**Background**

Pilots of model helicopters steer the tail with a gyro that corrects many times a second. They need a standard-size digital radio-control servo that turns the tail rotor's pitch lever through a pushrod. We sell online under our own brand, about 50,000 a year. Returns come mainly from stripped gears, torn leads and slack at the arm.

**Goals**

- No-load speed of 1,000°/s and 0.333 N·m (3.4 kgf·cm) at stall, both at 4.8 V.
- Hold a 3.4 kgf pushrod pull at 7.5 mm from the output axis for a few seconds, and 0.11 N·m continuously.
- Commanded travel of ±60°. Turning the unpowered output by hand past that must do no harm.
- Lost motion at the arm of at most 1.5°.
- A 20 N tug on the lead must not reach the electrical joints.
- Owners can open it and change gears with a screwdriver.
- Retail price near €60, so a factory cost below €15.

**Constraints**

- The mounting plate has a 41 × 20.5 mm opening and fixings on 49.5 × 10 mm, with rubber grommets that need 4.5 mm holes open to the ends.
- At most 30 mm below the plate and 21 mm above it, arm included. Below the plate, 10 mm beyond the output end is free for the lead.
- Mass up to 55 g with lead.
- The output has the common 25-tooth, 5.9 mm spline, so that owners' arms fit. One arm is supplied.
- Power and signal come from the receiver by a 300 mm lead with a three-way J-type plug, 2.54 mm pitch, 3 A. Command pulses last 1 to 2 ms, with neutral at 1.52 ms.
- Use up to 50 °C and in damp air. It need not be waterproof.

The designer's answer:

**Speed and torque from one small motor**

The speed and the stall torque together settle the drive. 1,000°/s is 167 rpm. A gyro also reverses the motor constantly, so rotor inertia matters as much as power. An iron-cored motor is cheaper, but its heavy core has to be reversed at every correction. I take a coreless motor, whose turning parts weigh 2 g. The opening allows a case 20 mm wide. With 1 mm walls that leaves 18 mm, so the motor is 17 mm across and 18 mm long.

A 14,600 rpm winding gives 6.5 mN·m at 2.1 A. With a ratio of 87:1 it would reach 14,600 / 87.1 × 6 = about 1,005°/s before gear drag, and the drag would take it below the brief. So I order the motor with 12% fewer turns of the same wire: speed and current rise by 13%, to 16,500 rpm and 2.4 A, and the stall torque stays. That gives 16,500 / 87.1 × 6 = about 1,137°/s before gear drag. I count on 6.2 mN·m through the bridge. At an assumed 62% efficiency, 6.2 mN·m × 87 × 0.62 = 0.33 N·m. The torque only just reaches the brief, with nothing to spare.

**Folding four stages into 38 mm**

Four spur stages make the ratio: 14:46, 13:47, 12:33 and 12:32. Set out in a row, their centres alone take 9 + 9 + 9 + 11 = 38 mm. That is the whole inside length, before any wheel radius. So I fold the train. The motor drives a gear on a centre pin, that gear drives one directly above the motor, that one drives a second gear on the centre pin, and this drives the output. Motor and output then stand only 20 mm apart.

The price is that the second gear's pin has to stand where the motor pinion already is. A hood on the deck covers the pinion and carries the pin, and the second gear is a cup that turns round the hood.

Tooth load grows toward the output. At stall the last mesh carries 0.333 N·m / 8 mm = 42 N. Over 3.6 mm of face at module 0.5 that is 23 MPa before the tooth form factor, and about 46 MPa with it. Glass-filled plastic breaks at over 100 MPa. The second gear's acetal pinion is nearer its limit: 42 × 3 / 6.6 = 19 N over 2.5 mm at module 0.4 is about 38 MPa with the same factor, and acetal yields at about 65 MPa. Fatigue, shocks and 50 °C are not in these sums, so tooth life has to be worked out and tested before release. Here the cost aim decides. Hobbed metal gears would be stronger, but each servo has seven toothed rims beyond the motor pinion, and a mould makes a compound gear's two rims in one shot. All four gears are moulded. The two slow ones are glass filled (PBT-GF30 and PA6-GF30), the two fast ones are plain PA6 and acetal, and meshing gears are of unlike materials. Only the motor pinion is metal: brass, turned and hobbed, pressed on the shaft.

Nylon swells in damp air. At 0.7% the first wheel grows 0.05 mm on its 7.1 mm radius, so its teeth are sunk to leave 0.11 mm between tips and roots.

**Keeping slack out of the arm**

The sensor could be geared off the train, but tooth backlash would then lie outside the control loop. I put a potentiometer directly under the output. Its shaft rises through the hollow bearing post, and four small ribs in the output gear are crushed by its flats, so that joint has no play.

The last mesh has 0.05 mm of backlash, which is 0.36° at 8 mm radius. With the other meshes, bores and journals I estimate 1.1° at the arm when dry.

The pushrod pulls 0.333 N·m / 7.5 mm = 44 N at the arm's top, 17.55 mm above the lower bearing's middle. With 8.9 mm between the bearings, the upper one takes 44 × 17.55 / 8.9 = 87 N, and about 100 N with the mesh force at its worst direction. Plain bushes would be cheaper, but their wear would go straight into slack. The output therefore gets two 6 × 10 × 2.5 mm ball bearings. The compound gears stay on greased plain bores, 2.02 mm on hardened 1.99 mm pins, which saves six bearings.

The bearings' outer rings are pressed into the output gear and the top case. Their inner rings slide on plastic journals with 0.01 mm of play, so no pressing force passes through the balls and the top case lifts off by hand.

**A case in three layers**

A two-part case would save a mould, but motor, potentiometer and gears would then have to be caught between halves while the wires are loose. I use three parts. The middle case has a deck with the gears above it and the motor, potentiometer and board below. The top case closes the gear room and carries the mounting tabs, and a shallow cover closes the bottom. All three are moulded in PBT-GF30, which takes up little water and so keeps the gear centres steady. Four 2 × 28 mm screws clamp the stack and form their threads in the top case.

A lug on the output gear meets two ribs in the top case at ±90°. The potentiometer's track covers 220°, so the wiper cannot leave it.

The arm is a 21 mm acetal disc with four rows of three holes. Ninety degrees is 6.25 spline teeth, so changing rows lets the owner set neutral in 3.6° steps.

**Lead, board and building order**

The lead leaves through a rubber strain relief squeezed in a notch of the middle case. It is bonded to the lead, and a slack arch behind it keeps a tug off the solder. Two motor wires and three potentiometer wires lie in service loops, so the board can be soldered outside the case and lifted out again. A foam pad presses it up against four ledges, and two pegs locate it.

The motor, with its pinion on, goes up into the middle case, followed by the potentiometer. The pins are pressed in from above, first gear, second gear, output gear and third gear follow, and the top case closes over them. Board and strain relief go in from below, then the cover and its screws, and last the horn and label. To change gears, the owner takes out the horn and the four case screws.

**Check against the brief**

- **Speed and stall torque:** speed not shown yet. 1,137°/s before gear drag leaves 12%, and 12% of 6.2 mN·m is 0.74 mN·m for the drag of gears, bearings and potentiometer. I assume 0.5 mN·m, which leaves 1,137 × (1 − 0.5 / 6.2) = about 1,045°/s; the drag is to be measured, and above 0.74 mN·m the winding needs fewer turns. Torque is 0.33 N·m by calculation, without margin; to be tested. If the gears fall below 62%, the motor must be stronger.
- **Pushrod hold:** 3.4 kgf at 7.5 mm is 0.25 N·m, below stall, so the motor covers it by calculation. Whether it stands the heat for a few seconds is to be tested. Nothing senses current or temperature, so the firmware must go by time, which isn't in the model yet: once the control has asked for more than a third of full duty for 5 s without a break, it gets only a third, which is 0.11 N·m at standstill, until it asks for less.
- **Continuous 0.11 N·m:** 0.75 A in 2.0 Ω is 1.1 W of heat in a closed plastic case; to be tested.
- **Travel:** ±60° is met, with stops at ±90°. How hard a hand twist the stops take is to be tested.
- **Lost motion:** 1.1° as drawn, to be tested. Missed at the worst tolerances: a lot that used them fully would average about 1.9°, and about one servo in fifteen would have a tight spot when damp. I have the moulds corrected on first articles, toward the sizes as drawn, and every servo gets a running test.
- **Lead tug:** to be tested.
- **Gear change:** met for the second, third and output gears, with a cross-head screwdriver. A bare output gear would need a press for its lower bearing, so we sell the spare with the bearing pressed in; it slides on the post by hand, and its ribs are new. The first gear lies under the output gear, which then has to be pulled off the potentiometer; whether its crushed ribs grip again without play is to be tested. Missed for the motor pinion, which is pressed on its shaft. A question that the buyer must answer before release: may the brass pinion be left to a workshop, which changes it together with the motor and needs a soldering iron?
- **Opening and fixings:** met, with a 40 × 20 mm body and 4.5 mm slotted holes on 49.5 × 10 mm. The strain relief reaches 5.7 mm past the case, within the free 10 mm, so the servo goes in tilted, lead first; to be tried in thick plates.
- **Height:** met, with 27 mm below the plate and 18.5 mm above.
- **Mass:** 49 g, met: case and label 13, motor 19, board, potentiometer and pad 4, screws, pins and fixed rings 4, lead 5, gears and horn 4.
- **Spline and arm:** met, with 25 teeth on 5.9 mm and one horn supplied.
- **Lead, plug and pulses:** the 300 mm lead and three-way plug are met, and 2.4 A at stall is inside the plug's 3 A. Reversing at full speed could briefly draw (4.8 + 4.8) / 2.0 = 4.8 A, too much for plug and bridge, so the firmware must brake the motor first. Response to the pulses is to be tested with the firmware.
- **50 °C and damp:** as drawn, the meshes are estimated to stay free; to be tested. The case is not sealed.
- **Cost:** not costed; parts, moulds and assembly have to be priced against the €15 before release. Moulded gears, plain bores on the compound gears and one screw set for the whole case serve it.
- **50,000 a year:** the moulded parts suit it, but the gears and cases need precision moulds.

design.py (build123d, millimetres) builds the pieces and their assembly, and ends with product, the parts list, where each made piece names the folder of its shop programs. Its other words: bodies: what moves as one, the first standing still; joins: how the copies of a body hold; joints: a tree, each at 0 in the pose drawn; couples: gears, screws, belts and cables; cables: drawn only; order: each copy with the way it comes from, and how far; show: about six seconds of the product at work; yearly: how many are made in a year; spec: the ratings, loads, sizes and flows of such a product; drives: what moves each axis; tools: tool points with their payload; tolerances: datums, sizes and fits that matter, by piece. Part 1 of 2:

FILE: design.py
"""Standard-size digital tail servo: coreless motor, four spur stages, potentiometer feedback.

Y runs along the case, with the output toward +Y. The three case parts share one datum, the middle of the underside.
"""
import math
from collections import namedtuple

from build123d import *


# A tooth form: module, pressure angle, the pinion's profile shift (the wheel's is the opposite) and each gear's share of the backlash, both in modules
Form = namedtuple("Form", "module pressure shift thinning")
Spur = namedtuple("Spur", "module pressure shift thinning teeth face")


def gear_pair(form, pinion, wheel, sunk=0, thinner=0):
    """Pinion and wheel of one stage, each from (teeth, face width). The wheel's teeth lie deeper (sunk), or are thinner, by so many modules."""
    return Spur(*form, *pinion), Spur(*form._replace(shift=-form.shift - sunk, thinning=form.thinning + thinner), *wheel)


# Case
CASE_W, CASE_L, CASE_H, CORNER_R = 20, 40, 36.6, 1.3
LOWER_SEAM, UPPER_SEAM, SEAM_BEVEL = 3.6, 24, 0.12
WALL, DRAFT, BOSS_DRAFT, INSIDE_R, FLOOR_R = 1, 0.6, 1, 0.5, 0.25
FIT, LEAD_IN = 0.05, 0.3  # least gap, entry chamfers
PLAY, LIP_PLAY, END_FLOAT = 0.12, 0.1, 0.1  # across a clearance bore, beside each lip, at each end of a gear
SLIP, PRESS = 0.01, 0.02  # on the diameter of the seats of pins and bearings, which ground core pins and sleeves form
SCREW_PITCH = (15.6, 35.6)
POST_R, SCREW_HOLE_D, PILOT_D, PILOT_DEPTHS = 2.1, 2.2, 1.7, (7.6, 9.6)

# Tolerances of seats and journals: (under, over) the size as drawn, and the diameter of the zone in which the axis lies
PIN_PRESS_BAND, PIN_SLIP_BAND, MOTOR_PILOT_BAND = (-0.03, 0.035), (-0.01, 0.055), (-0.02, 0.06)
JOURNAL_BAND, RING_SEAT_BAND = (-0.065, 0.015), (-0.05, 0.045)
LONG_PIN_ZONE, CASE_ZONE, OUTPUT_ZONE, BORE_ZONE = 0.1, 0.12, 0.09, 0.035

# Top case
SHOULDER_Z, SHOULDER_R, CREST_R = 36.2, 0.8, 2
FRONT_Z, FRONT_CREST_Y, REAR_Z, REAR_CREST_Y = 32.4, -2.2, 33.6, 16.6
PAD_W, PAD_R, PAD_EDGE_R, PAD_DRAFT = 17.4, 0.7, 0.2, 3
PAD_FRONT_Y, PAD_FRONT_LEAN, PAD_BACK_Y, PAD_BACK_LEAN = -14.3, 33, 17.3, 30
GROOVE_Y, GROOVE_W, TONGUE_D = -1.9, 1.2, 4.2
BOSS_FOOT_D, BOSS_TOP_D, BOSS_Z, BLEND_R = 14, 11, 38.5, 0.3
TAB_SPAN, TAB_W, TAB_Z, TAB_T, TAB_R = 54.8, 17.8, 27, 2.6, 0.7
MOUNT_PITCH, MOUNT_D, MOUNT_SLOT = (10, 49.5), 4.5, 2.5  # standard servo bay, 49.5 x 10
TAB_RIB_SPAN, TAB_RIB_W, TAB_RIB_H, TAB_ROOT_R, TAB_EDGE_R = 50.4, 2.1, 0.9, 0.4, 0.15
LABEL_W, LABEL_L, LABEL_T, LABEL_R, LABEL_Y = 15.8, 10.5, 0.1, 0.5, -8.25
LABEL_SINK, LABEL_MARGIN = 0.15, 0.15
CEILING_Z, SHAFT_HOLE_D, RING_RELIEF = 35.2, 6.5, 0.1
STOP_RIB_T, STOP_BUTTRESS, STOP_GAP = 1.2, (1.4, 4.2), 0.5

# Middle case
DECK_T, LIP_T, LIP_H, SIDE_LIP_L, END_LIP_L = 1.2, 0.9, 1, 29, 9
HOOD_D, HOOD_ROOF_Z, TOWER_D, TOWER_Z, HOOD_CLEAR, SHUT_OFF = 7.4, 26.3, 4.6, 29.6, 0.19, 2
THRUST_PAD_H, PIN_BOSS_D, DECK_BOSS_D, MOTOR_PAD_W = 0.2, 3.8, 4.6, 3.6
PARTITION_Y, PARTITION_Z, PARTITION_T = -0.95, 14, 1.1
LEDGES, RIB_T, LEDGE_T = ((7.4, PARTITION_Y), (6.7, 12.2)), 1.6, 1.1  # inner end and y of the two pairs of ribs that carry the board
PEG_X, PEG_D, PEG_H = 8.2, 1, 1.4  # on the rear ledges
POT_BOSS_D, POT_TIE_W, POT_KEY_L, POT_KEY_H, POT_PILOT_TOP = 4, 2.6, 7, 2, 23.1

# Bottom cover
COVER_INSET, COVER_DRAFT, COVER_EDGE_R = 0.1, 2, 1.1
RELIEF, RELIEF_H, RELIEF_R, RELIEF_DRAFT = 4.1, 1.4, 1.9, 20
COVER_BOSS_R, TRAY_LEAD_IN, LUG_X, LUG_W, LUG_H = 3, 0.2, 4.6, 1.4, 0.8

# Gear train, 87 : 1, greased. The two fast gears are unfilled, the two slow ones glass filled.
# The wheels leave room for warmth and for the water that nylon takes up; the first wheel swells most, toward its pinion's roots.
OUTPUT_Y = 9.8
MOTOR_PINION, FIRST_WHEEL = gear_pair(Form(0.3, 20, 0.3, 0.08), (14, 2), (46, 1), sunk=0.12)
FIRST_PINION, SECOND_WHEEL = gear_pair(Form(0.3, 20, 0.3, 0.05), (13, 2.35), (47, 1.6), thinner=0.05)
SECOND_PINION, THIRD_WHEEL = gear_pair(Form(0.4, 25, 0.25, 0.02), (12, 3.8), (33, 2.5), thinner=0.06)
THIRD_PINION, OUTPUT_WHEEL = gear_pair(Form(0.5, 25, 0.25, 0.02), (12, 4.1), (32, 3.8), thinner=0.06)
GEAR_GAP = 0.5  # between faces that overlap; 0.25 is left with both gears at the ends of their float
CUP_BORE, CUP_WALL, RECESS_D, RECESS_DEPTH, THRUST_HUB_D, THRUST_HUB_H = 7.9, 1, 9.4, 1.1, 3.2, 0.2
GEAR_BORE, GEAR_PLAY, BORE_CHAMFER = 2.02, 0.03, 0.1  # reamed; the play is on the diameter of the pins
PIN_D, LONG_PIN_L, SHORT_PIN_L, PIN_TOP, PIN_CHAMFER = GEAR_BORE - GEAR_PLAY, 13, 8.5, 35.6, 0.1
PIN_PRESS, HEAD_ROOM = 0.01, 0.1  # in the middle case; over the pins in the top case
PINION_BORE, PINION_CHAMFER = 2, 0.1

# Output gear and its bearings (MR106)
BEARING_BORE, BEARING_D, BEARING_W, INNER_RING_D, OUTER_RING_BORE = 6, 10, 2.5, 7.1, 8.8
BALL_D, BALLS, RUNNING_GAP, RING_CHAMFER = 1.2, 10, 0.02, 0.1
LOWER_BEARING_Z, UPPER_BEARING_Z, SHOULDER_D, SEAT_LEAD_IN = 26.2, 35.1, 7, 0.2
SKIRT_D, OUTPUT_WEB, HUB_GAP = 12, 1.4, 0.3
DRIVE_HUB_D, DRIVE_BORE, DRIVE_DEPTH = 5.4, 3.3, 3
DRIVE_RIB_R, DRIVE_RIB_PITCH, DRIVE_CRUSH = 0.12, 1.4, 0.08  # the potentiometer's flats crush the ribs by so much across
STOP_LUG_W, STOP_LUG_H, STOP_LUG_TO, STOP_RIB_FROM = 3, 2.1, 7, 5.4  # meets the ribs at +-90 degrees
SPLINE_TEETH, SPLINE_D, SPLINE_ROOT_D, SPLINE_LAND = 25, 5.9, 5.35, 0.2
SPLINE_Z, SPLINE_TOP, SPLINE_FIT = 38.3, 42, 0.02
HORN_PILOT_D, HORN_PILOT_DEPTH, SHAFT_CORE_D = 2.2, 7.6, 1.8

# Horn
HORN_D, HORN_T, HORN_TOP, HORN_EDGE_R, HUB_D, HUB_Z = 21, 2, 45, 0.15, 8.4, 39
HORN_HOLE_D, HORN_ROW_R, HORN_HOLE_PITCH, HORN_ROWS, HORN_ROW_HOLES = 1.7, 7.5, 3.6, 4, 3
CROWN_D, CROWN_FOOT_D, CROWN_BORE, CROWN_H = 7, 7.9, 5.9, 0.5
MOAT_D, MOAT_FLOOR_D, MOAT_DEPTH = 9.4, 8.9, 0.6
HORN_RIBS, HORN_RIB_T, HORN_WEB, HORN_BORE = 8, 0.45, 1.4, 2.8
HORN_ANGLE = 3 * 360 / SPLINE_TEETH
TRAVEL = 60

# Motor, origin in its front face
MOTOR_D, MOTOR_L, MOTOR_Z, MOTOR_SHAFT_D, MOTOR_SHAFT_L = 17, 18, 22, 2.01, 3.9
MOTOR_BOSS_D, MOTOR_BOSS_H, MOTOR_SCREW_PITCH, MOTOR_TAP_DEPTH, MOTOR_HOLE_D = 5.5, 1.4, 11, 2.7, 1.8
CAN_WALL, CAN_FRONT, CAN_BACK, MAGNET_D, MAGNET_L = 0.7, 3, 1.2, 13.6, 11
COIL_D, COIL_WALL, AIR_GAP, COMMUTATOR_D = 15.2, 0.6, 0.3, 3.4
MOTOR_PILOT_PLAY = 0.02
MOTOR_TAG_X, MOTOR_TAG_Y, MOTOR_TAG = 5.8, 4.4, (1.2, 0.3, 0.9)

# Potentiometer, origin in its mounting face
POT_W, POT_H, POT_R, POT_BUSH_D, POT_BUSH_H = 11, 6.4, 1, 5, 2.2
POT_SHAFT_D, POT_FLATS, POT_SHAFT_L, POT_FLAT_L, POT_SHAFT_HOLE = 3, 2, 8.8, 3.2, 3.4
POT_EAR_Y, POT_EAR_W, POT_EAR_T, POT_ROTOR_D, POT_ROTOR_T = -7.9, 4.4, 1, 8.6, 1.5
POT_END_PLAY = 0.2  # each way, more than the output shaft has
POT_LUG_X, POT_LUG_PITCH, POT_LUG = 4.2, 2.5, (0.3, 1, 2)

# Screws: diameter, length, head diameter, head height
Screw = namedtuple("Screw", "d length head_d head_h")
CASE_SCREW, HORN_SCREW = Screw(2, 28, 3, 0.8), Screw(2.6, 8, 5.4, 2)
POT_SCREW, MOTOR_SCREW = Screw(2, 6, 3.5, 1.3), Screw(1.6, 4, 3.2, 1.3)
CASE_THREAD_L, HORN_SCREW_ANGLE = 8, 20

# Board and pad
BOARD_W, BOARD_FRONT, BOARD_REAR, BOARD_T, BOARD_Z, BOARD_R = 17, -3.2, 14.4, 0.8, 2, 0.5  # it ends short of the motor's tags
BOARD_TONGUE_W, BOARD_TONGUE_L, NOTCH_W = 8.6, 2, PEG_D + 2 * LIP_PLAY
LEAD_PADS, LEAD_HOLE_D = [(x, 7) for x in (-2.3, 0, 2.3)], 0.9  # ground, supply, signal
POT_PADS, MOTOR_PADS, WIRE_HOLE_D = [(-6.4, y) for y in (6.3, 8.1, 9.9)], [(x, 3.2) for x in (-7.2, 7.2)], 0.7
FOAM_W, FOAM_L, FOAM_T, FOAM_R = 14, 14, 1.5, 1  # squeezed by a third, midway between the ledges

# Strain relief (width, height), lead and plug
COLLAR, NOSE_ROOT, NOSE_TIP = (8, 4.6), (7, 3.8), (5.9, 3.1)
COLLAR_T, NOSE_L, RELIEF_CORNER_R = 1.2, 4.5, 0.5
NECK, FLANGE, FLANGE_T = (6.2, 3.8), (7.4, 5), 1
NECK_SQUEEZE, LEAD_SLOT = 0.4, (3.8, 0.9)  # the notch squeezes the neck, and the slot the lead, which is bonded in it
LEAD_D, LEAD_PITCH, WIRE_D = 1.3, 1.4, 0.8
LEAD_ARCH_R, MOTOR_LOOP_Z, POT_LOOP_Z, POT_LOOP_R = 4.3, 12.8, 12.4, 3  # slack inside the case
COIL_CENTRE, COIL_R, COIL_TURNS, COIL_START, TAIL_L = (-26, 31.5), 15, 2.5, 42, 18  # the 300 mm lead lies coiled behind the case
PLUG_W, PLUG_L, PLUG_T, PLUG_PITCH, PLUG_KEY = 7.9, 14, 2.6, 2.54, (0.9, 0.8)
PLUG_GRIP_W, PLUG_GRIP_L = 8.7, 1
CONTACT_W, CONTACT_L, CONTACT_PIN, PLUG_FACE_T, LATCH_WINDOW = 1.7, 11, 0.7, 0.8, (1.5, 3)


def tan(degrees):
    return math.tan(math.radians(degrees))


def level(z):
    return Plane.XY.offset(z)


def centres(a, b):
    return a.module * (a.teeth + b.teeth) / 2


def tip_radius(gear):
    return gear.module * (gear.teeth / 2 + 1 + gear.shift)


def polar(radius, degrees):
    return radius * math.cos(math.radians(degrees)), radius * math.sin(math.radians(degrees))


# Places that follow from the sizes
PIN_Y = OUTPUT_Y - centres(THIRD_PINION, OUTPUT_WHEEL)
MOTOR_Y = PIN_Y - centres(MOTOR_PINION, FIRST_WHEEL)
DECK_Z = UPPER_SEAM - DECK_T
FIRST_Z = UPPER_SEAM + THRUST_PAD_H + END_FLOAT
SECOND_Z = FIRST_Z + FIRST_WHEEL.face + GEAR_GAP
THIRD_Z = SECOND_Z + SECOND_WHEEL.face + GEAR_GAP
FIRST_H = FIRST_WHEEL.face + FIRST_PINION.face + THRUST_HUB_H
CUP_DEPTH = TOWER_Z + END_FLOAT - SECOND_Z
SECOND_H = CUP_DEPTH + CUP_WALL + SECOND_PINION.face
THIRD_H = THIRD_PINION.face + THIRD_WHEEL.face
OUTPUT_WHEEL_TOP = THIRD_Z + THIRD_PINION.face - GEAR_GAP
PINION_Z = MOTOR_Z + MOTOR_SHAFT_L - MOTOR_PINION.face
POT_EAR_Z = DECK_Z - POT_H
BOARD_TOP = BOARD_Z + BOARD_T
PEG_Y = LEDGES[1][1]
FOAM_Y = (PARTITION_Y + PEG_Y) / 2
LEAD_Z = LOWER_SEAM + NECK[1] / 2
HORN_SEAT_Z = SPLINE_TOP + HORN_WEB
FLOOR = (Align.CENTER, Align.CENTER, Align.MIN)
HANG = (Align.CENTER, Align.CENTER, Align.MAX)


def spur_outline(gear):
    """Involute teeth with a full round root; one tooth points along +X."""
    m, z, pressure = gear.module, gear.teeth, math.radians(gear.pressure)
    base, tip, root = m * z / 2 * math.cos(pressure), tip_radius(gear), m * (z / 2 - 1.25 + gear.shift)
    foot = root + 0.22 * m
    start = max(base, foot)

    def half_angle(radius):
        roll = math.acos(min(base / radius, 1))
        at_pitch = (math.pi / 2 + 2 * gear.shift * math.tan(pressure) - gear.thinning) / z
        return math.degrees(at_pitch + math.tan(pressure) - pressure - math.tan(roll) + roll)

    with BuildSketch() as outline:
        with BuildLine():
            for k in range(z):
                middle, pitch = k * 360 / z, 360 / z
                for side in (-1, 1):
                    flank = [polar(r, middle + side * half_angle(r)) for r in (start + (tip - start) * (i / 4) ** 1.5 for i in range(5))]
                    Spline(*flank)
                    if start > foot:
                        Line(polar(foot, middle + side * half_angle(start)), flank[0])
                ThreePointArc(polar(tip, middle - half_angle(tip)), polar(tip, middle), polar(tip, middle + half_angle(tip)))
                ThreePointArc(polar(foot, middle + half_angle(start)), polar(root, middle + pitch / 2), polar(foot, middle + pitch - half_angle(start)))
        make_face()
    return outline.sketch


def spline_outline(play=0):
    """The 25 serrations of the output; one tooth points along +X."""
    pitch = 360 / SPLINE_TEETH
    land = math.degrees(SPLINE_LAND / SPLINE_D)
    tip, root = (SPLINE_D + play) / 2, (SPLINE_ROOT_D + play) / 2
    corners = [(tip, -land), (tip, land), (root, pitch / 2 - land), (root, pitch / 2 + land)]
    with BuildSketch() as outline:
        Polygon(*[polar(r, k * pitch + a) for k in range(SPLINE_TEETH) for r, a in corners], align=None)
    return outline.sketch


def seat(d, depth, lead_in):
    """The hollow of a plain round seat, from its mouth up."""
    with BuildPart() as hollow:
        Cylinder(d / 2, depth, align=FLOOR)
        Cone(d / 2 + lead_in, d / 2, lead_in, align=FLOOR)
    return hollow.part


def running_bore(d, bottom, top):
    """The hollow of a gear's bore, with a lead-in at each end."""
    r, mouth = d / 2, d / 2 + BORE_CHAMFER
    with BuildPart() as bore:
        with BuildSketch(Plane.XZ):
            Polygon((0, bottom), (mouth, bottom), (r, bottom + BORE_CHAMFER), (r, top - BORE_CHAMFER), (mouth, top), (0, top), align=None)
        revolve(axis=Axis.Z)
    return bore.part


def room(inset, post_r, mouth, depth):
    """The drafted inside of a case part, round its four screw posts, from the height of its mouth up (or down, if depth is negative)."""
    width, length = CASE_W - 2 * inset, CASE_L - 2 * inset
    with BuildPart() as inside:
        with BuildSketch(level(mouth)) as outline:
            Rectangle(width, length)
            with GridLocations(SCREW_PITCH[0] + 2 * post_r, SCREW_PITCH[1] + 2 * post_r, 2, 2):
                RectangleRounded(4 * post_r, 4 * post_r, post_r, mode=Mode.SUBTRACT)
            fillet([v for v in outline.vertices() if abs(v.X) > width / 2 - FIT or abs(v.Y) > length / 2 - FIT], INSIDE_R)
        extrude(amount=depth)
        draft(inside.faces().filter_by(Axis.Z, reverse=True), level(mouth), math.copysign(DRAFT, depth))
        fillet(inside.edges().group_by(Axis.Z)[-1 if depth > 0 else 0], FLOOR_R)
    return inside.part


def shoulder_outline(inset):
    """The top case from the side, in (y, z), without its pads; with an inset, the room under its shoulders."""
    end = CASE_L / 2
    with BuildSketch() as outline:
        with BuildLine():
            FilletPolyline((-end, FRONT_Z - inset), (FRONT_CREST_Y, SHOULDER_Z - inset), (REAR_CREST_Y - inset / 2, SHOULDER_Z - inset),
                           (end, REAR_Z - 1.5 * inset), radius=CREST_R)
            Polyline((end, REAR_Z - 1.5 * inset), (end, UPPER_SEAM), (-end, UPPER_SEAM), (-end, FRONT_Z - inset))
        make_face()
    return outline.sketch


def pad_outline(z, inset=0):
    """Both pads as one, at the height z."""
    drop = CASE_H - z
    front, back = PAD_FRONT_Y - drop * tan(PAD_FRONT_LEAN) + inset, PAD_BACK_Y + drop * tan(PAD_BACK_LEAN) - inset
    with BuildSketch(level(z)) as outline:
        with Locations((0, (front + back) / 2)):
            RectangleRounded(PAD_W + 2 * drop * tan(PAD_DRAFT) - 2 * inset, back - front, PAD_R)
    return outline.sketch


def top_pads():
    """Label pad and output pad, parted by a groove that runs round the tongue over the centre pin."""
    with BuildPart() as pads:
        loft([pad_outline(FRONT_Z), pad_outline(CASE_H)], ruled=True)
        with BuildSketch(level(FRONT_Z)):
            with Locations((0, GROOVE_Y)):
                Rectangle(CASE_W, GROOVE_W, align=(Align.CENTER, Align.MIN))
                Circle(TONGUE_D / 2 + GROOVE_W)
                Circle(TONGUE_D / 2, mode=Mode.SUBTRACT)
                Rectangle(CASE_W, 2 * TONGUE_D, align=(Align.CENTER, Align.MAX), mode=Mode.SUBTRACT)
        extrude(amount=CASE_H - FRONT_Z, mode=Mode.SUBTRACT)
        corners = [e for e in pads.edges() if e.bounding_box().size.Z > 1 and abs(e.center().Y - GROOVE_Y) < 2 * GROOVE_W]
        fillet([e for e in corners if abs(e.center().X) > TONGUE_D], PAD_R)
        corners = [e for e in pads.edges() if e.bounding_box().size.Z > 1 and 1 < abs(e.center().X) < TONGUE_D]
        fillet(corners, BLEND_R)
        fillet(pads.edges().group_by(Axis.Z)[-1], PAD_EDGE_R)
    return pads.part


def make_top_case():
    with BuildPart() as top:
        # Walls and shoulders
        with BuildSketch(level(TAB_Z)) as plan:
            RectangleRounded(CASE_W, CASE_L, CORNER_R)
        extrude(amount=CASE_H - TAB_Z, taper=DRAFT)
        extrude(Plane.YZ * shoulder_outline(0), amount=CASE_W, both=True, mode=Mode.INTERSECT)
        rim = [e for e in top.edges() if e.bounding_box().min.Z > FRONT_Z - 1]
        fillet([e for e in rim if abs(e.center().X) > 1 or abs(e.center().Y) > CASE_L / 2 - 1], SHOULDER_R)
        extrude(plan.sketch, amount=UPPER_SEAM - TAB_Z)
        chamfer(top.edges().group_by(Axis.Z)[0], SEAM_BEVEL)
        add(top_pads())

        # Recess of the label
        with BuildSketch(level(CASE_H)), Locations((0, LABEL_Y)):
            RectangleRounded(LABEL_W + 2 * LABEL_MARGIN, LABEL_L + 2 * LABEL_MARGIN, LABEL_R + LABEL_MARGIN)
        extrude(amount=-LABEL_SINK, mode=Mode.SUBTRACT)

        # Output boss
        with Locations((0, OUTPUT_Y, CASE_H)):
            Cone(BOSS_FOOT_D / 2, BOSS_TOP_D / 2, BOSS_Z - CASE_H, align=FLOOR)
        fillet(top.edges().group_by(Axis.Z)[-1], BLEND_R)

        # Mounting tabs with their root blends and ribs
        with BuildPart() as tabs:
            with BuildSketch(level(TAB_Z)) as outline:
                RectangleRounded(TAB_W, TAB_SPAN, TAB_R)
                with GridLocations(*MOUNT_PITCH, 2, 2):
                    Circle(MOUNT_D / 2, mode=Mode.SUBTRACT)
                with GridLocations(MOUNT_PITCH[0], TAB_SPAN, 2, 2):
                    Rectangle(MOUNT_SLOT, MOUNT_D, mode=Mode.SUBTRACT)
                mouths = [v for v in outline.vertices() if abs(abs(abs(v.X) - MOUNT_PITCH[0] / 2) - MOUNT_SLOT / 2) < FIT]
                fillet(mouths, PAD_EDGE_R)
            extrude(amount=TAB_T)
            draft(tabs.faces().filter_by(Axis.Z, reverse=True), level(TAB_Z), DRAFT)
            fillet(tabs.edges().group_by(Axis.Z)[-1], TAB_EDGE_R)
        with BuildSketch(Plane.YZ):
            wall_y = CASE_L / 2 - TAB_T * tan(DRAFT) - FIT / 2
            with Locations((0, TAB_Z + TAB_T)):
                Rectangle(2 * (wall_y + TAB_ROOT_R), TAB_ROOT_R, align=(Align.CENTER, Align.MIN))
            with Locations((0, TAB_Z + TAB_T + TAB_ROOT_R)), GridLocations(2 * (wall_y + TAB_ROOT_R), 0, 2, 1):
                Circle(TAB_ROOT_R, mode=Mode.SUBTRACT)
        extrude(amount=TAB_W / 2 - 2 * TAB_EDGE_R, both=True)
        with BuildSketch(level(TAB_Z + TAB_T)):
            SlotOverall(TAB_RIB_SPAN, TAB_RIB_W, rotation=90)
        extrude(amount=TAB_RIB_H, taper=PAD_DRAFT)
        rib_top = [e for e in top.edges() if abs(e.center().Z - TAB_Z - TAB_T - TAB_RIB_H) < 0.001 and abs(e.center().Y) > CASE_L / 2]
        fillet(rib_top, PAD_EDGE_R)

        # Gear room
        with BuildPart(mode=Mode.SUBTRACT):
            loft([pad_outline(FRONT_Z - WALL, WALL), pad_outline(CEILING_Z, WALL)], ruled=True)
            split(bisect_by=Plane.XZ)
            extrude(Plane.YZ * shoulder_outline(SHOULDER_Z - CEILING_Z), amount=CASE_W, both=True)
            add(room(WALL, POST_R, UPPER_SEAM, CEILING_Z - UPPER_SEAM), mode=Mode.INTERSECT)

        # Buttressed ribs that stop the output gear's lug
        rib_z = OUTPUT_WHEEL_TOP + STOP_GAP
        with BuildSketch(level(CEILING_Z)):
            for width, length in ((CASE_W / 2 - WALL / 2 - STOP_RIB_FROM, STOP_RIB_T), STOP_BUTTRESS):
                with Locations((0, OUTPUT_Y - (STOP_LUG_W + length) / 2)), GridLocations(2 * STOP_RIB_FROM + width, 0, 2, 1):
                    Rectangle(width, length)
        extrude(amount=rib_z - CEILING_Z, taper=DRAFT)

        # Seats that slide over the two gear pins; the long pin enters first and guides the case
        for y, z, lead_in in ((PIN_Y, THIRD_Z + THIRD_H - RECESS_DEPTH + END_FLOAT, LEAD_IN), (MOTOR_Y, SECOND_Z + SECOND_H + END_FLOAT, PIN_CHAMFER)):
            with Locations((0, y, z)):
                Cone(PIN_BOSS_D / 2, PIN_BOSS_D / 2 + (CEILING_Z - z) * tan(PAD_DRAFT), CEILING_Z - z, align=FLOOR)
            add(Location((0, y, z)) * seat(PIN_D + SLIP, PIN_TOP + HEAD_ROOM - z, lead_in), mode=Mode.SUBTRACT)

        # Seat of the upper bearing, whose outer ring is pressed up to the floor; relieved over the inner ring
        seat_h = UPPER_BEARING_Z + BEARING_W - CEILING_Z
        add(Location((0, OUTPUT_Y, CEILING_Z)) * seat(BEARING_D - PRESS, seat_h, SEAT_LEAD_IN), mode=Mode.SUBTRACT)
        with Locations((0, OUTPUT_Y, CEILING_Z)):
            Cylinder(OUTER_RING_BORE / 2, seat_h + RING_RELIEF, align=FLOOR, mode=Mode.SUBTRACT)
            Cylinder(SHAFT_HOLE_D / 2, BOSS_Z - CEILING_Z, align=FLOOR, mode=Mode.SUBTRACT)

        # Pilot holes of the case screws
        for end, depth in zip((-1, 1), PILOT_DEPTHS):
            with Locations((0, end * SCREW_PITCH[1] / 2, UPPER_SEAM)), GridLocations(SCREW_PITCH[0], 0, 2, 1):
                Cone(PILOT_D / 2, PILOT_D / 2 - depth * tan(DRAFT), depth, align=FLOOR, mode=Mode.SUBTRACT)
                Cone(SCREW_HOLE_D / 2, SCREW_HOLE_D / 2 - LEAD_IN, LEAD_IN, align=FLOOR, mode=Mode.SUBTRACT)
    return top.part


def first_gear_sweep():
    """The room that the first gear needs to drop down its pin, past the hood."""
    foot_r, hood_top = tip_radius(FIRST_WHEEL) + HOOD_CLEAR, HOOD_ROOF_Z + WALL
    knee_r = foot_r + (hood_top - UPPER_SEAM) * tan(SHUT_OFF)
    with BuildPart() as sweep:
        with Locations((0, PIN_Y, UPPER_SEAM)):
            Cone(foot_r, knee_r, hood_top - UPPER_SEAM, align=FLOOR, rotation=(0, 0, 90))
        with Locations((0, PIN_Y, hood_top)):
            Cone(knee_r, knee_r + (TOWER_Z - hood_top) * tan(DRAFT), TOWER_Z - hood_top, align=FLOOR, rotation=(0, 0, 90))
    return sweep.part


def make_middle_case():
    height = UPPER_SEAM - LOWER_SEAM
    with BuildPart() as case:
        # Tube and deck
        with BuildSketch(level(LOWER_SEAM)):
            RectangleRounded(CASE_W, CASE_L, CORNER_R)
        extrude(amount=height, taper=DRAFT)
        chamfer(case.edges().group_by(Axis.Z)[0] + case.edges().group_by(Axis.Z)[-1], SEAM_BEVEL)
        add(room(WALL, POST_R, LOWER_SEAM, height - DECK_T), mode=Mode.SUBTRACT)

        # Lips that locate the top case
        with BuildSketch(level(UPPER_SEAM)):
            with GridLocations(CASE_W - 2 * (WALL + LIP_PLAY) - LIP_T, 0, 2, 1):
                Rectangle(LIP_T, SIDE_LIP_L)
            with GridLocations(0, CASE_L - 2 * (WALL + LIP_PLAY) - LIP_T, 1, 2):
                Rectangle(END_LIP_L, LIP_T)
        extrude(amount=LIP_H, taper=BOSS_DRAFT)
        lip_tops = case.edges().group_by(Axis.Z)[-1]
        chamfer([e for e in lip_tops if e.length > 2 * LIP_T and (abs(e.center().X) > CASE_W / 2 - WALL - LIP_T / 2 or abs(e.center().Y) > CASE_L / 2 - WALL - LIP_T / 2)], LEAD_IN)

        # Hood over the motor pinion, which carries the second gear's pin
        with BuildPart():
            with BuildSketch(level(UPPER_SEAM)), Locations((0, MOTOR_Y)):
                Circle(HOOD_D / 2)
            extrude(amount=HOOD_ROOF_Z + WALL - UPPER_SEAM, taper=BOSS_DRAFT)
            with BuildSketch(level(HOOD_ROOF_Z + WALL)), Locations((0, MOTOR_Y)):
                Circle(TOWER_D / 2)
            extrude(amount=TOWER_Z - HOOD_ROOF_Z - WALL, taper=BOSS_DRAFT)
            add(first_gear_sweep(), mode=Mode.SUBTRACT)

        # Thrust pad of the first gear, post of the lower bearing
        with Locations((0, PIN_Y, UPPER_SEAM)):
            Cylinder(PIN_BOSS_D / 2, THRUST_PAD_H, align=FLOOR)
        with BuildSketch(level(LOWER_BEARING_Z)), Locations((0, OUTPUT_Y)):
            Circle(SHOULDER_D / 2)
        extrude(amount=UPPER_SEAM - LOWER_BEARING_Z, taper=-PAD_DRAFT)
        with BuildPart() as post:
            with Locations((0, OUTPUT_Y, LOWER_BEARING_Z)):
                Cylinder((BEARING_BORE - SLIP) / 2, BEARING_W - FIT, align=FLOOR)
            chamfer(post.edges().group_by(Axis.Z)[-1], SEAT_LEAD_IN)

        # Under the deck: motor pads, partition, ledges with the board's pegs, potentiometer keys and boss
        with BuildSketch(level(MOTOR_Z)):
            with Locations((0, MOTOR_Y)):
                SlotCenterToCenter(MOTOR_SCREW_PITCH, MOTOR_PAD_W)
                Circle(HOOD_D / 2)
            with Locations((0, PIN_Y)):
                Circle(DECK_BOSS_D / 2)
        extrude(amount=DECK_Z - MOTOR_Z)
        with BuildSketch(level(DECK_Z)), Locations((0, PARTITION_Y)):
            Rectangle(CASE_W - WALL, PARTITION_T)
        extrude(amount=PARTITION_Z - DECK_Z, taper=DRAFT)
        for rib_x, y in LEDGES:
            rib_end, ledge_x, ledge_end = (CASE_W - WALL) / 2, rib_x + LEAD_IN, CASE_W / 2 - COVER_INSET - WALL - LIP_PLAY
            with BuildSketch(level(DECK_Z)), Locations((0, y)), GridLocations(rib_x + rib_end, 0, 2, 1):
                Rectangle(rib_end - rib_x, RIB_T)
            extrude(amount=LOWER_SEAM - DECK_Z, taper=DRAFT)
            with BuildSketch(level(LOWER_SEAM)), Locations((0, y)), GridLocations(ledge_x + ledge_end, 0, 2, 1):
                Rectangle(ledge_end - ledge_x, LEDGE_T)
            extrude(amount=BOARD_TOP - LOWER_SEAM, taper=BOSS_DRAFT)
        with Locations((0, PEG_Y, BOARD_TOP)), GridLocations(2 * PEG_X, 0, 2, 1):
            Cylinder(PEG_D / 2, PEG_H, align=HANG)
        chamfer(case.edges().group_by(Axis.Z)[0], LEAD_IN)
        with BuildSketch(level(DECK_Z)):
            with Locations((0, OUTPUT_Y)), GridLocations(POT_W + 2 * LIP_PLAY + WALL, 0, 2, 1):
                Rectangle(WALL, POT_KEY_L)
            with Locations((0, PEG_Y)), GridLocations(2 * LEDGES[1][0], 0, 2, 1):  # the keys run into the rear ribs
                Rectangle(WALL, RIB_T)
        extrude(amount=-POT_KEY_H, taper=DRAFT)
        pot_screw_y, boss_z = OUTPUT_Y + POT_EAR_Y, POT_EAR_Z + POT_EAR_T
        with BuildSketch(level(boss_z)), Locations((0, pot_screw_y)):
            Circle(POT_BOSS_D / 2)
        extrude(amount=DECK_Z - boss_z, taper=-BOSS_DRAFT)
        with BuildSketch(level(DECK_Z)), Locations((0, (pot_screw_y + PARTITION_Y) / 2)):
            Rectangle(POT_TIE_W, pot_screw_y - PARTITION_Y)
        extrude(amount=boss_z + LEAD_IN - DECK_Z, taper=BOSS_DRAFT)
        with Locations((0, pot_screw_y, boss_z)):
            Cone(PILOT_D / 2, PILOT_D / 2 - (POT_PILOT_TOP - boss_z) * tan(DRAFT), POT_PILOT_TOP - boss_z, align=FLOOR, mode=Mode.SUBTRACT)
            Cone(SCREW_HOLE_D / 2, SCREW_HOLE_D / 2 - LEAD_IN, LEAD_IN, align=FLOOR, mode=Mode.SUBTRACT)

        # Motor's pilot bore and screw holes
        bore_r = (MOTOR_BOSS_D + MOTOR_PILOT_PLAY) / 2
        with Locations((0, MOTOR_Y, MOTOR_Z)):
            Cone(bore_r + LEAD_IN, bore_r, LEAD_IN, align=FLOOR, mode=Mode.SUBTRACT)
            Cylinder(bore_r, UPPER_SEAM - MOTOR_Z, align=FLOOR, mode=Mode.SUBTRACT)
            with GridLocations(MOTOR_SCREW_PITCH, 0, 2, 1):
                Cylinder(MOTOR_HOLE_D / 2, UPPER_SEAM - MOTOR_Z, align=FLOOR, mode=Mode.SUBTRACT)
        with Locations((0, MOTOR_Y, UPPER_SEAM)):
            Cone(bore_r, bore_r - (HOOD_ROOF_Z - UPPER_SEAM) * tan(BOSS_DRAFT), HOOD_ROOF_Z - UPPER_SEAM, align=FLOOR, mode=Mode.SUBTRACT)

        # Potentiometer's bush and shaft
        bore_r, shaft_h = (POT_BUSH_D + PLAY) / 2, LOWER_BEARING_Z + BEARING_W - DECK_Z
        with Locations((0, OUTPUT_Y, DECK_Z)):
            Cone(bore_r + LEAD_IN, bore_r, LEAD_IN, align=FLOOR, mode=Mode.SUBTRACT)
            Cylinder(bore_r, POT_BUSH_H + HUB_GAP, align=FLOOR, mode=Mode.SUBTRACT)
            Cone(POT_SHAFT_HOLE / 2 + shaft_h * tan(BOSS_DRAFT), POT_SHAFT_HOLE / 2, shaft_h, align=FLOOR, mode=Mode.SUBTRACT)

        # Seats that the two gear pins are pressed into, down to their floors
        for y, z, length in ((PIN_Y, UPPER_SEAM + THRUST_PAD_H, LONG_PIN_L), (MOTOR_Y, TOWER_Z, SHORT_PIN_L)):
            add(Location((0, y, z), (180, 0, 0)) * seat(PIN_D - PIN_PRESS, z - PIN_TOP + length, PIN_CHAMFER), mode=Mode.SUBTRACT)

        # Screw holes, cored from both ends, and the notch for the strain relief
        mouth_r = SCREW_HOLE_D / 2 + height / 2 * tan(DRAFT)
        with Locations((0, 0, LOWER_SEAM + height / 2)), GridLocations(*SCREW_PITCH, 2, 2):
            Cone(SCREW_HOLE_D / 2, mouth_r, height / 2, align=FLOOR, mode=Mode.SUBTRACT)
            Cone(mouth_r, SCREW_HOLE_D / 2, height / 2, align=HANG, mode=Mode.SUBTRACT)
        with BuildSketch(Plane.XZ.offset(-CASE_L / 2)) as notch:
            with Locations((0, LEAD_Z)):
                Trapezoid(NECK[0] + 2 * NECK[1] * tan(BOSS_DRAFT), NECK[1], 90 - BOSS_DRAFT)
            fillet(notch.vertices().group_by(Axis.Y)[-1], RELIEF_CORNER_R)
        extrude(amount=1.5 * WALL, mode=Mode.SUBTRACT)
    return case.part


def make_bottom_cover():
    width, length = CASE_W - 2 * COVER_INSET, CASE_L - 2 * COVER_INSET
    with BuildPart() as cover:
        with BuildSketch(level(LOWER_SEAM)):
            RectangleRounded(width, length, CORNER_R)
        extrude(amount=-LOWER_SEAM, taper=COVER_DRAFT)
        fillet(cover.edges().group_by(Axis.Z)[0], COVER_EDGE_R)
        chamfer(cover.edges().group_by(Axis.Z)[-1], SEAM_BEVEL)

        # Corners relieved for the screw heads
        with BuildSketch(level(RELIEF_H)):
            with GridLocations(CASE_W, CASE_L, 2, 2):
                RectangleRounded(2 * RELIEF, 2 * RELIEF, RELIEF_R)
        extrude(amount=-RELIEF_H, taper=-RELIEF_DRAFT, mode=Mode.SUBTRACT)
        with GridLocations(*SCREW_PITCH, 2, 2):
            Cylinder(SCREW_HOLE_D / 2, LOWER_SEAM, align=FLOOR, mode=Mode.SUBTRACT)

        # Tray with a lead-in for the board, and lugs that locate it in the middle case
        add(room(COVER_INSET + WALL, COVER_BOSS_R, LOWER_SEAM, WALL - LOWER_SEAM), mode=Mode.SUBTRACT)
        rim = cover.faces().sort_by(Axis.Z)[-1]
        chamfer(rim.inner_wires().sort_by(SortBy.LENGTH)[-1].edges(), TRAY_LEAD_IN)
        with BuildSketch(level(WALL)):
            with GridLocations(2 * LUG_X, CASE_L - 2 * (WALL + FIT) - LIP_T, 2, 2):
                Rectangle(LUG_W, LIP_T)
        extrude(amount=LOWER_SEAM + LUG_H - WALL, taper=DRAFT)
        chamfer([e for e in cover.edges().group_by(Axis.Z)[-1] if abs(e.center().Y) > CASE_L / 2 - WALL - LIP_T / 4], LEAD_IN)
    return cover.part


def make_label():
    with BuildPart() as label:
        with BuildSketch():
            RectangleRounded(LABEL_W, LABEL_L, LABEL_R)
        extrude(amount=LABEL_T)
    return label.part


def make_motor_pinion():
    with BuildPart() as pinion:
        extrude(spur_outline(MOTOR_PINION), amount=MOTOR_PINION.face)
        with Locations((0, 0, MOTOR_PINION.face)):
            Hole(PINION_BORE / 2)
        Cone(PINION_BORE / 2 + PINION_CHAMFER, PINION_BORE / 2, PINION_CHAMFER, align=FLOOR, mode=Mode.SUBTRACT)
    return pinion.part


def make_first_gear():
    """Its hub carries the third gear."""
    with BuildPart() as gear:
        extrude(spur_outline(FIRST_WHEEL), amount=FIRST_WHEEL.face)
        extrude(level(FIRST_WHEEL.face) * spur_outline(FIRST_PINION), amount=FIRST_PINION.face)
        with Locations((0, 0, FIRST_H)):
            Cylinder(THRUST_HUB_D / 2, THRUST_HUB_H, align=HANG)
        add(running_bore(GEAR_BORE, 0, FIRST_H), mode=Mode.SUBTRACT)
    return gear.part


def make_second_gear():
    """A cup that covers the hood, with its wheel at the rim and its pinion on top."""
    with BuildPart() as gear:
        extrude(spur_outline(SECOND_WHEEL), amount=SECOND_WHEEL.face)
        with BuildSketch(level(SECOND_WHEEL.face)):
            Circle(CUP_BORE / 2 + CUP_WALL)
        extrude(amount=CUP_DEPTH + CUP_WALL - SECOND_WHEEL.face, taper=BOSS_DRAFT)
        fillet(gear.edges().group_by(Axis.Z)[-1], CUP_WALL)
        extrude(level(CUP_DEPTH + CUP_WALL) * spur_outline(SECOND_PINION), amount=SECOND_PINION.face)
        with BuildPart(mode=Mode.SUBTRACT) as hollow:
            Cone(CUP_BORE / 2, CUP_BORE / 2 - CUP_DEPTH * tan(BOSS_DRAFT), CUP_DEPTH, align=FLOOR)
            fillet(hollow.edges().group_by(Axis.Z)[-1], BLEND_R)
        add(running_bore(GEAR_BORE, CUP_DEPTH, SECOND_H), mode=Mode.SUBTRACT)
    return gear.part


def make_third_gear():
    with BuildPart() as gear:
        extrude(spur_outline(THIRD_PINION), amount=THIRD_PINION.face)
        extrude(level(THIRD_PINION.face) * spur_outline(THIRD_WHEEL), amount=THIRD_WHEEL.face)
        with BuildPart(mode=Mode.SUBTRACT) as recess:
            with Locations((0, 0, THIRD_H)):
                Cone(RECESS_D / 2 - LEAD_IN, RECESS_D / 2, RECESS_DEPTH, align=HANG)
            fillet(recess.edges().group_by(Axis.Z)[0], INSIDE_R)
        add(running_bore(GEAR_BORE, 0, THIRD_H - RECESS_DEPTH), mode=Mode.SUBTRACT)
    return gear.part


def make_output_gear():
    """Origin in the mouth of the lower bearing's seat."""
    wheel_top, shoulder, spline, top = (z - LOWER_BEARING_Z for z in (OUTPUT_WHEEL_TOP, UPPER_BEARING_Z - END_FLOAT, SPLINE_Z, SPLINE_TOP))
    wheel, hub = wheel_top - OUTPUT_WHEEL.face, BEARING_W + HUB_GAP
    with BuildPart() as gear:
        # Wheel on its skirt, with the stop lug
        extrude(level(wheel) * spur_outline(OUTPUT_WHEEL), amount=OUTPUT_WHEEL.face)
        Cone(SKIRT_D / 2, SKIRT_D / 2 + wheel * tan(PAD_DRAFT), wheel, align=FLOOR)
        with BuildSketch(level(wheel_top)):
            Rectangle(STOP_LUG_W, STOP_LUG_TO, align=(Align.CENTER, Align.MIN))
        extrude(amount=STOP_LUG_H, taper=BOSS_DRAFT)

        # Shaft: shoulder, journal, spline
        with Locations((0, 0, wheel_top)):
            Cone(SHOULDER_D / 2 + (shoulder - wheel_top) * tan(BOSS_DRAFT), SHOULDER_D / 2, shoulder - wheel_top, align=FLOOR)
        with BuildSketch(Plane.XZ):
            journal_r, journal_top = (BEARING_BORE - SLIP) / 2, shoulder + END_FLOAT + BEARING_W
            Polygon((0, shoulder), (journal_r, shoulder), (journal_r, journal_top), ((SPLINE_D + SPLINE_FIT) / 2, spline), (0, spline), align=None)
        revolve(axis=Axis.Z)
        with BuildPart():
            extrude(level(spline) * spline_outline(), amount=top - spline)
            with Locations((0, 0, top)):
                Cone(SPLINE_ROOT_D / 2 - FIT + top, SPLINE_ROOT_D / 2 - FIT, top, align=HANG, mode=Mode.INTERSECT)

        # Bearing seat and cored ring round the drive hub
        add(seat(BEARING_D - PRESS, BEARING_W, SEAT_LEAD_IN), mode=Mode.SUBTRACT)
        with BuildSketch(Plane.XZ) as hollow:
            web = wheel_top - OUTPUT_WEB
            lean = (web - hub) * tan(PAD_DRAFT)
            Polygon((0, BEARING_W), (OUTER_RING_BORE / 2 + lean, BEARING_W), (OUTER_RING_BORE / 2, web),
                    (DRIVE_HUB_D / 2 + lean, web), (DRIVE_HUB_D / 2, hub), (0, hub), align=None)
            fillet(hollow.vertices().group_by(Axis.Y)[-1], INSIDE_R)
        revolve(axis=Axis.Z, mode=Mode.SUBTRACT)

        # Socket whose ribs grip the potentiometer's flats without backlash
        with BuildSketch(level(hub)):
            Circle(DRIVE_BORE / 2)
            Rectangle(POT_FLATS + PLAY, 2 * DRIVE_BORE, mode=Mode.INTERSECT)
            with GridLocations(POT_FLATS - DRIVE_CRUSH + 2 * DRIVE_RIB_R, DRIVE_RIB_PITCH, 2, 2):
                Circle(DRIVE_RIB_R, mode=Mode.SUBTRACT)
        extrude(amount=DRIVE_DEPTH, mode=Mode.SUBTRACT)

        # Cored hole, drilled out as the horn screw's pilot
        Cylinder(SHAFT_CORE_D / 2, top, align=FLOOR, mode=Mode.SUBTRACT)
        with Locations((0, 0, top)):
            CounterSinkHole(HORN_PILOT_D / 2, HORN_BORE / 2, HORN_PILOT_DEPTH, 90)
    return gear.part


def make_horn():
    """Origin in the mouth of the splined socket."""
    top, socket = HORN_TOP - HUB_Z, SPLINE_TOP - HUB_Z
    disc, moat = top - HORN_T, top - MOAT_DEPTH
    with BuildPart() as horn:
        # Hub, disc, and the crown round the screw head in its moat
        with BuildSketch(Plane.XZ) as section:
            Polygon((HORN_BORE / 2, 0), (HUB_D / 2 - disc * tan(BOSS_DRAFT), 0), (HUB_D / 2, disc), (HORN_D / 2, disc),
                    (HORN_D / 2 - HORN_T * tan(BOSS_DRAFT), top), (MOAT_D / 2, top), (MOAT_FLOOR_D / 2, moat), (CROWN_FOOT_D / 2, moat),
                    (CROWN_D / 2, top + CROWN_H), (CROWN_BORE / 2, top + CROWN_H), (CROWN_BORE / 2 - 2 * FIT, socket + HORN_WEB),
                    (HORN_BORE / 2, socket + HORN_WEB), align=None)
            fillet([v for v in section.vertices() if v.X > MOAT_D and v.Y > moat], HORN_EDGE_R)
            fillet([v for v in section.vertices() if abs(v.X - HUB_D / 2) < 0.001 and abs(v.Y - disc) < 0.001], BLEND_R)
        revolve(axis=Axis.Z)

        # Ribs across the moat
        for k in range(HORN_RIBS):
            with BuildSketch(Plane.XZ.rotated((0, 0, k * 360 / HORN_RIBS))):
                Polygon((CROWN_D / 2 - FIT, moat), (MOAT_D / 2, moat), (MOAT_D / 2, top - FIT), (CROWN_D / 2 - FIT, top + CROWN_H - FIT), align=None)
            extrude(amount=HORN_RIB_T / 2, both=True)

        # Four rows of link holes, and the spline socket
        with PolarLocations(HORN_ROW_R, HORN_ROWS), GridLocations(0, HORN_HOLE_PITCH, 1, HORN_ROW_HOLES):
            Hole(HORN_HOLE_D / 2)
        extrude(spline_outline(SPLINE_FIT), amount=socket, mode=Mode.SUBTRACT)
        Cone(SPLINE_D / 2 + 2 * FIT, SPLINE_D / 2 + 2 * FIT - 2 * LEAD_IN, 2 * LEAD_IN, align=FLOOR, mode=Mode.SUBTRACT)
    return horn.part


def gear_pin(length):
    with BuildPart() as pin:
        Cylinder(PIN_D / 2, length, align=FLOOR)
        chamfer(pin.edges().filter_by(GeomType.CIRCLE), PIN_CHAMFER)
    return pin.part


def make_long_pin():
    return gear_pin(LONG_PIN_L)


def make_short_pin():
    return gear_pin(SHORT_PIN_L)

def make_strain_relief():
    """Origin where the lead passes the case's outer face; the lead runs along Y."""
    neck, neck_l = [size + NECK_SQUEEZE for size in NECK], WALL + COVER_INSET + FIT
    with BuildPart() as relief:
        for size, y, thickness in ((FLANGE, -neck_l, FLANGE_T), (neck, 0, neck_l), (COLLAR, COLLAR_T, COLLAR_T)):
            with BuildSketch(Plane.XZ.offset(-y)):
                RectangleRounded(*size, RELIEF_CORNER_R)
            extrude(amount=thickness)
        for size, y in ((NOSE_ROOT, COLLAR_T), (NOSE_TIP, COLLAR_T + NOSE_L)):
            with BuildSketch(Plane.XZ.offset(-y)):
                RectangleRounded(*size, RELIEF_CORNER_R)
        loft(ruled=True)
        with BuildSketch(Plane.XZ):
            SlotOverall(*LEAD_SLOT)
        extrude(amount=COLLAR_T + NOSE_L, both=True, mode=Mode.SUBTRACT)
    return relief.part


def board_outline():
    """Two notches in its sides go over the middle case's pegs."""
    with BuildSketch() as outline:
        with Locations((0, (BOARD_FRONT + BOARD_REAR) / 2)):
            Rectangle(BOARD_W, BOARD_REAR - BOARD_FRONT)
        with Locations((0, BOARD_REAR)):
            Rectangle(BOARD_TONGUE_W, 2 * BOARD_TONGUE_L)
        fillet(outline.vertices(), BOARD_R)
        with Locations((0, PEG_Y)), GridLocations(2 * PEG_X + NOTCH_W, 0, 2, 1):
            SlotCenterToCenter(NOTCH_W, NOTCH_W, mode=Mode.SUBTRACT)
    return outline.sketch


def make_control_board():
    with BuildPart() as board:
        extrude(board_outline(), amount=BOARD_T)
        with Locations(*LEAD_PADS):
            Hole(LEAD_HOLE_D / 2)
        with Locations(*POT_PADS, *MOTOR_PADS):
            Hole(WIRE_HOLE_D / 2)
    return board.part


def make_insulating_pad():
    with BuildPart() as pad:
        with BuildSketch():
            RectangleRounded(FOAM_W, FOAM_L, FOAM_R)
        extrude(amount=FOAM_T)
    return pad.part


def make_motor_can():
    """Steel can, fixed inner magnet and end cap with two solder tags; the cap is open behind the shaft."""
    bore, inside = MOTOR_SHAFT_D / 2 + RUNNING_GAP, MOTOR_D / 2 - CAN_WALL
    with BuildPart() as can:
        with BuildSketch(Plane.XZ) as section:
            Polygon((bore, MOTOR_BOSS_H), (MOTOR_BOSS_D / 2, MOTOR_BOSS_H), (MOTOR_BOSS_D / 2, 0), (MOTOR_D / 2, 0), (MOTOR_D / 2, -MOTOR_L),
                    (bore, -MOTOR_L), (bore, CAN_BACK - MOTOR_L), (inside, CAN_BACK - MOTOR_L), (inside, -CAN_FRONT), (MAGNET_D / 2, -CAN_FRONT),
                    (MAGNET_D / 2, -CAN_FRONT - MAGNET_L), (bore, -CAN_FRONT - MAGNET_L), align=None)
            chamfer([v for v in section.vertices() if v.X > inside + FIT or (v.Y > 0.1 and v.X > MOTOR_SHAFT_D)], LEAD_IN)
        revolve(axis=Axis.Z)
        with GridLocations(MOTOR_SCREW_PITCH, 0, 2, 1):
            Cylinder(MOTOR_SCREW.d / 2, MOTOR_TAP_DEPTH, align=HANG, mode=Mode.SUBTRACT)
        with Locations((0, MOTOR_TAG_Y, -MOTOR_L)), GridLocations(2 * MOTOR_TAG_X, 0, 2, 1):
            Box(*MOTOR_TAG, align=HANG)
    return can.part


def make_motor_rotor():
    """Shaft, commutator and the cup of wire that turns round the magnet."""
    flange, end = -CAN_FRONT - MAGNET_L - FIT, CAN_BACK - MOTOR_L + FIT
    with BuildPart() as rotor:
        with BuildSketch(Plane.XZ) as section:
            Polygon((0, MOTOR_SHAFT_L), (MOTOR_SHAFT_D / 2, MOTOR_SHAFT_L), (MOTOR_SHAFT_D / 2, flange), (COMMUTATOR_D / 2, flange),
                    (COMMUTATOR_D / 2, flange - AIR_GAP), (COIL_D / 2 - COIL_WALL, flange - AIR_GAP), (COIL_D / 2 - COIL_WALL, -CAN_FRONT - AIR_GAP),
                    (COIL_D / 2, -CAN_FRONT - AIR_GAP), (COIL_D / 2, flange - AIR_GAP - WALL), (COMMUTATOR_D / 2, flange - AIR_GAP - WALL),
                    (COMMUTATOR_D / 2, end), (MOTOR_SHAFT_D / 2, end), (MOTOR_SHAFT_D / 2, -MOTOR_L), (0, -MOTOR_L), align=None)
            chamfer([v for v in section.vertices() if v.Y > 0 and v.X > 0.1], PINION_CHAMFER)
        revolve(axis=Axis.Z)
    return rotor.part


def make_potentiometer_body():
    with BuildPart() as body:
        with BuildSketch():
            RectangleRounded(POT_W, POT_W, POT_R)
        extrude(amount=-POT_H)
        Cylinder(POT_BUSH_D / 2, POT_BUSH_H, align=FLOOR)
        chamfer(body.edges().group_by(Axis.Z)[-1], LEAD_IN)
        with BuildSketch(level(-POT_H)):
            with Locations((0, POT_EAR_Y / 2)):
                SlotCenterToCenter(-POT_EAR_Y, POT_EAR_W, rotation=90)
            with Locations((0, POT_EAR_Y)):
                Circle(SCREW_HOLE_D / 2, mode=Mode.SUBTRACT)
        extrude(amount=POT_EAR_T)
        with Locations((POT_LUG_X, 0, -POT_H)), GridLocations(0, POT_LUG_PITCH, 1, 3):
            Box(*POT_LUG, align=HANG)
        with Locations((0, 0, -WALL + POT_END_PLAY)):
            Cylinder(POT_ROTOR_D / 2 + 2 * LIP_PLAY, POT_ROTOR_T + 2 * POT_END_PLAY, align=HANG, mode=Mode.SUBTRACT)
            Cylinder((POT_SHAFT_D + FIT) / 2, POT_H, align=FLOOR, mode=Mode.SUBTRACT)
    return body.part


def make_potentiometer_shaft():
    with BuildPart() as shaft:
        with Locations((0, 0, -WALL)):
            Cylinder(POT_ROTOR_D / 2, POT_ROTOR_T, align=HANG)
            Cylinder(POT_SHAFT_D / 2, POT_SHAFT_L + WALL, align=FLOOR)
        with Locations((0, 0, POT_SHAFT_L)), GridLocations(POT_FLATS + POT_SHAFT_D, 0, 2, 1):
            Box(POT_SHAFT_D, POT_SHAFT_D, POT_FLAT_L, align=HANG, mode=Mode.SUBTRACT)
        chamfer(shaft.edges().group_by(Axis.Z)[-1], LEAD_IN)
    return shaft.part


def bearing_ring(bore, outside, play):
    """One ring of an MR106 with its raceway."""
    with BuildSketch(Plane.XZ) as section:
        with Locations(((bore + outside) / 4, BEARING_W / 2)):
            Rectangle((outside - bore) / 2, BEARING_W)
        chamfer(section.vertices(), RING_CHAMFER)
        with Locations(((BEARING_BORE + BEARING_D) / 4, BEARING_W / 2)):
            Circle(BALL_D / 2 + play, mode=Mode.SUBTRACT)
    return section.sketch


def make_bearing_inner_ring():
    with BuildPart() as ring:
        revolve(bearing_ring(BEARING_BORE, INNER_RING_D, -RUNNING_GAP), axis=Axis.Z)
        with Locations((0, 0, BEARING_W / 2)), PolarLocations((BEARING_BORE + BEARING_D) / 4, BALLS):
            Sphere(BALL_D / 2)
    return ring.part


def make_bearing_outer_ring():
    with BuildPart() as ring:
        revolve(bearing_ring(OUTER_RING_BORE, BEARING_D, RUNNING_GAP), axis=Axis.Z)
    return ring.part


def cross_screw(size):
    """A round-headed screw with a cross recess; origin under the head, shank toward -Z."""
    r, head_r, recess_r = size.d / 2, size.head_d / 2, 0.55 * size.d
    with BuildPart() as screw:
        with BuildSketch(Plane.XZ):
            with BuildLine():
                Polyline((0, size.head_h), (0, -size.length), (0.7 * r, -size.length), (r, 0.6 * r - size.length), (r, 0), (head_r, 0), (head_r, 0.45 * size.head_h))
                ThreePointArc((head_r, 0.45 * size.head_h), (0.8 * head_r, 0.8 * size.head_h), (0.45 * head_r, size.head_h))
                Line((0.45 * head_r, size.head_h), (0, size.head_h))
            make_face()
        revolve(axis=Axis.Z)
        with BuildPart(mode=Mode.SUBTRACT):
            with Locations((0, 0, size.head_h)):
                Cone(recess_r / 3, recess_r, 0.8 * size.head_h, align=HANG)
                with GridLocations(2.45 * recess_r, 2.45 * recess_r, 2, 2):
                    Box(2 * recess_r, 2 * recess_r, size.head_h, align=HANG, mode=Mode.SUBTRACT)
    return screw.part


def make_case_screw():
    return cross_screw(CASE_SCREW)


def make_horn_screw():
    return cross_screw(HORN_SCREW)


def make_motor_screw():
    return cross_screw(MOTOR_SCREW)


def make_potentiometer_screw():
    return cross_screw(POT_SCREW)


def make_plug_housing():
    """Origin in the face that the wires enter; the mouth is toward +Y, the key on the signal side."""
    with BuildPart() as plug:
        with BuildSketch(Plane.XZ) as section:
            Rectangle(PLUG_W, PLUG_T)
            chamfer(section.vertices(), LEAD_IN / 2)
            with Locations((PLUG_W / 2, PLUG_T / 2 - PLUG_KEY[1])):
                Rectangle(2 * PLUG_KEY[0], PLUG_KEY[1])
        extrude(amount=-PLUG_L)
        Box(PLUG_GRIP_W, PLUG_GRIP_L, PLUG_T, align=(Align.CENTER, Align.MIN, Align.CENTER))
        with GridLocations(PLUG_PITCH, 0, 3, 1):
            Box(CONTACT_W + FIT, PLUG_L - PLUG_FACE_T, CONTACT_W + FIT, align=(Align.CENTER, Align.MIN, Align.CENTER), mode=Mode.SUBTRACT)
            Box(CONTACT_PIN + LEAD_IN, PLUG_L, CONTACT_PIN + LEAD_IN, align=(Align.CENTER, Align.MIN, Align.CENTER), mode=Mode.SUBTRACT)
        with Locations((0, 0.65 * PLUG_L, 0)), GridLocations(PLUG_PITCH, 0, 3, 1):
            Box(*LATCH_WINDOW, PLUG_T, align=FLOOR, mode=Mode.SUBTRACT)
    return plug.part


def make_plug_contact():
    """Box contact for a 0.64 mm square pin; origin at its crimp end, mouth toward +Y."""
    with BuildPart() as contact:
        Box(CONTACT_W, CONTACT_L, CONTACT_W, align=(Align.CENTER, Align.MIN, Align.CENTER))
        with Locations((0, CONTACT_L, 0)):
            Box(CONTACT_PIN, 0.6 * CONTACT_L, CONTACT_PIN, align=(Align.CENTER, Align.MAX, Align.CENTER), mode=Mode.SUBTRACT)
    return contact.part


def meshed(mate, mate_angle, gear, toward):
    """The angle at which a gear falls into its mate's teeth; it lies in the direction `toward` from that mate."""
    return toward + 180 - (180 - mate.teeth * (toward - mate_angle)) / gear.teeth


THIRD_ANGLE = meshed(OUTPUT_WHEEL, 0, THIRD_PINION, -90)
SECOND_ANGLE = meshed(THIRD_WHEEL, THIRD_ANGLE, SECOND_PINION, -90)
FIRST_ANGLE = meshed(SECOND_WHEEL, SECOND_ANGLE, FIRST_PINION, 90)
PINION_ANGLE = meshed(FIRST_WHEEL, FIRST_ANGLE, MOTOR_PINION, -90)

COIL_END = COIL_START + 360 * COIL_TURNS
PLUG_PLACE = Location((*COIL_CENTRE, PLUG_T / 2), (0, 0, COIL_END)) * Location((COIL_R, TAIL_L, 0))
CONTACT_Y = PLUG_L - PLUG_FACE_T - CONTACT_L


def point(place, way):
    return ["case", [round(v, 2) for v in place], [round(v, 3) for v in way]]


def lead_wire(k):
    """One wire of the lead (k = -1, 0, 1 from ground to signal): board, a slack arch, strain relief, coil, plug."""
    x, (pad_x, pad_y) = k * LEAD_PITCH, LEAD_PADS[k + 1]
    inside, outside = CASE_L / 2 - WALL - FLANGE_T - LEAD_IN, CASE_L / 2 + COLLAR_T + NOSE_L
    way = [point((pad_x, pad_y, BOARD_TOP), (0, 0, 1)),
           point(((x + pad_x) / 2, pad_y + LEAD_ARCH_R, BOARD_TOP + LEAD_ARCH_R), ((x - pad_x) / 10, 1, 0)),
           point((x, inside, LEAD_Z), (0, 1, 0)), point((x, outside, LEAD_Z), (0, 1, 0))]
    bend_r = 4 * LEAD_PITCH
    u, v = polar(bend_r + x, COIL_START)
    way.append(point((u - bend_r, outside + v, LEAD_Z), (*polar(1, COIL_START + 90), 0)))
    steps = round(8 * COIL_TURNS)
    fall = (LEAD_Z - PLUG_T / 2) / steps
    for i in range(steps + 1):
        angle = COIL_START + 45 * i
        u, v = polar(COIL_R + x, angle)
        way.append(point((COIL_CENTRE[0] + u, COIL_CENTRE[1] + v, LEAD_Z - i * fall), (*polar(1, angle + 90), 0)))
    for y in (0, CONTACT_Y):
        way.append(point((PLUG_PLACE * Location((k * PLUG_PITCH, y, 0))).position, (*polar(1, COIL_END + 90), 0)))
    return way
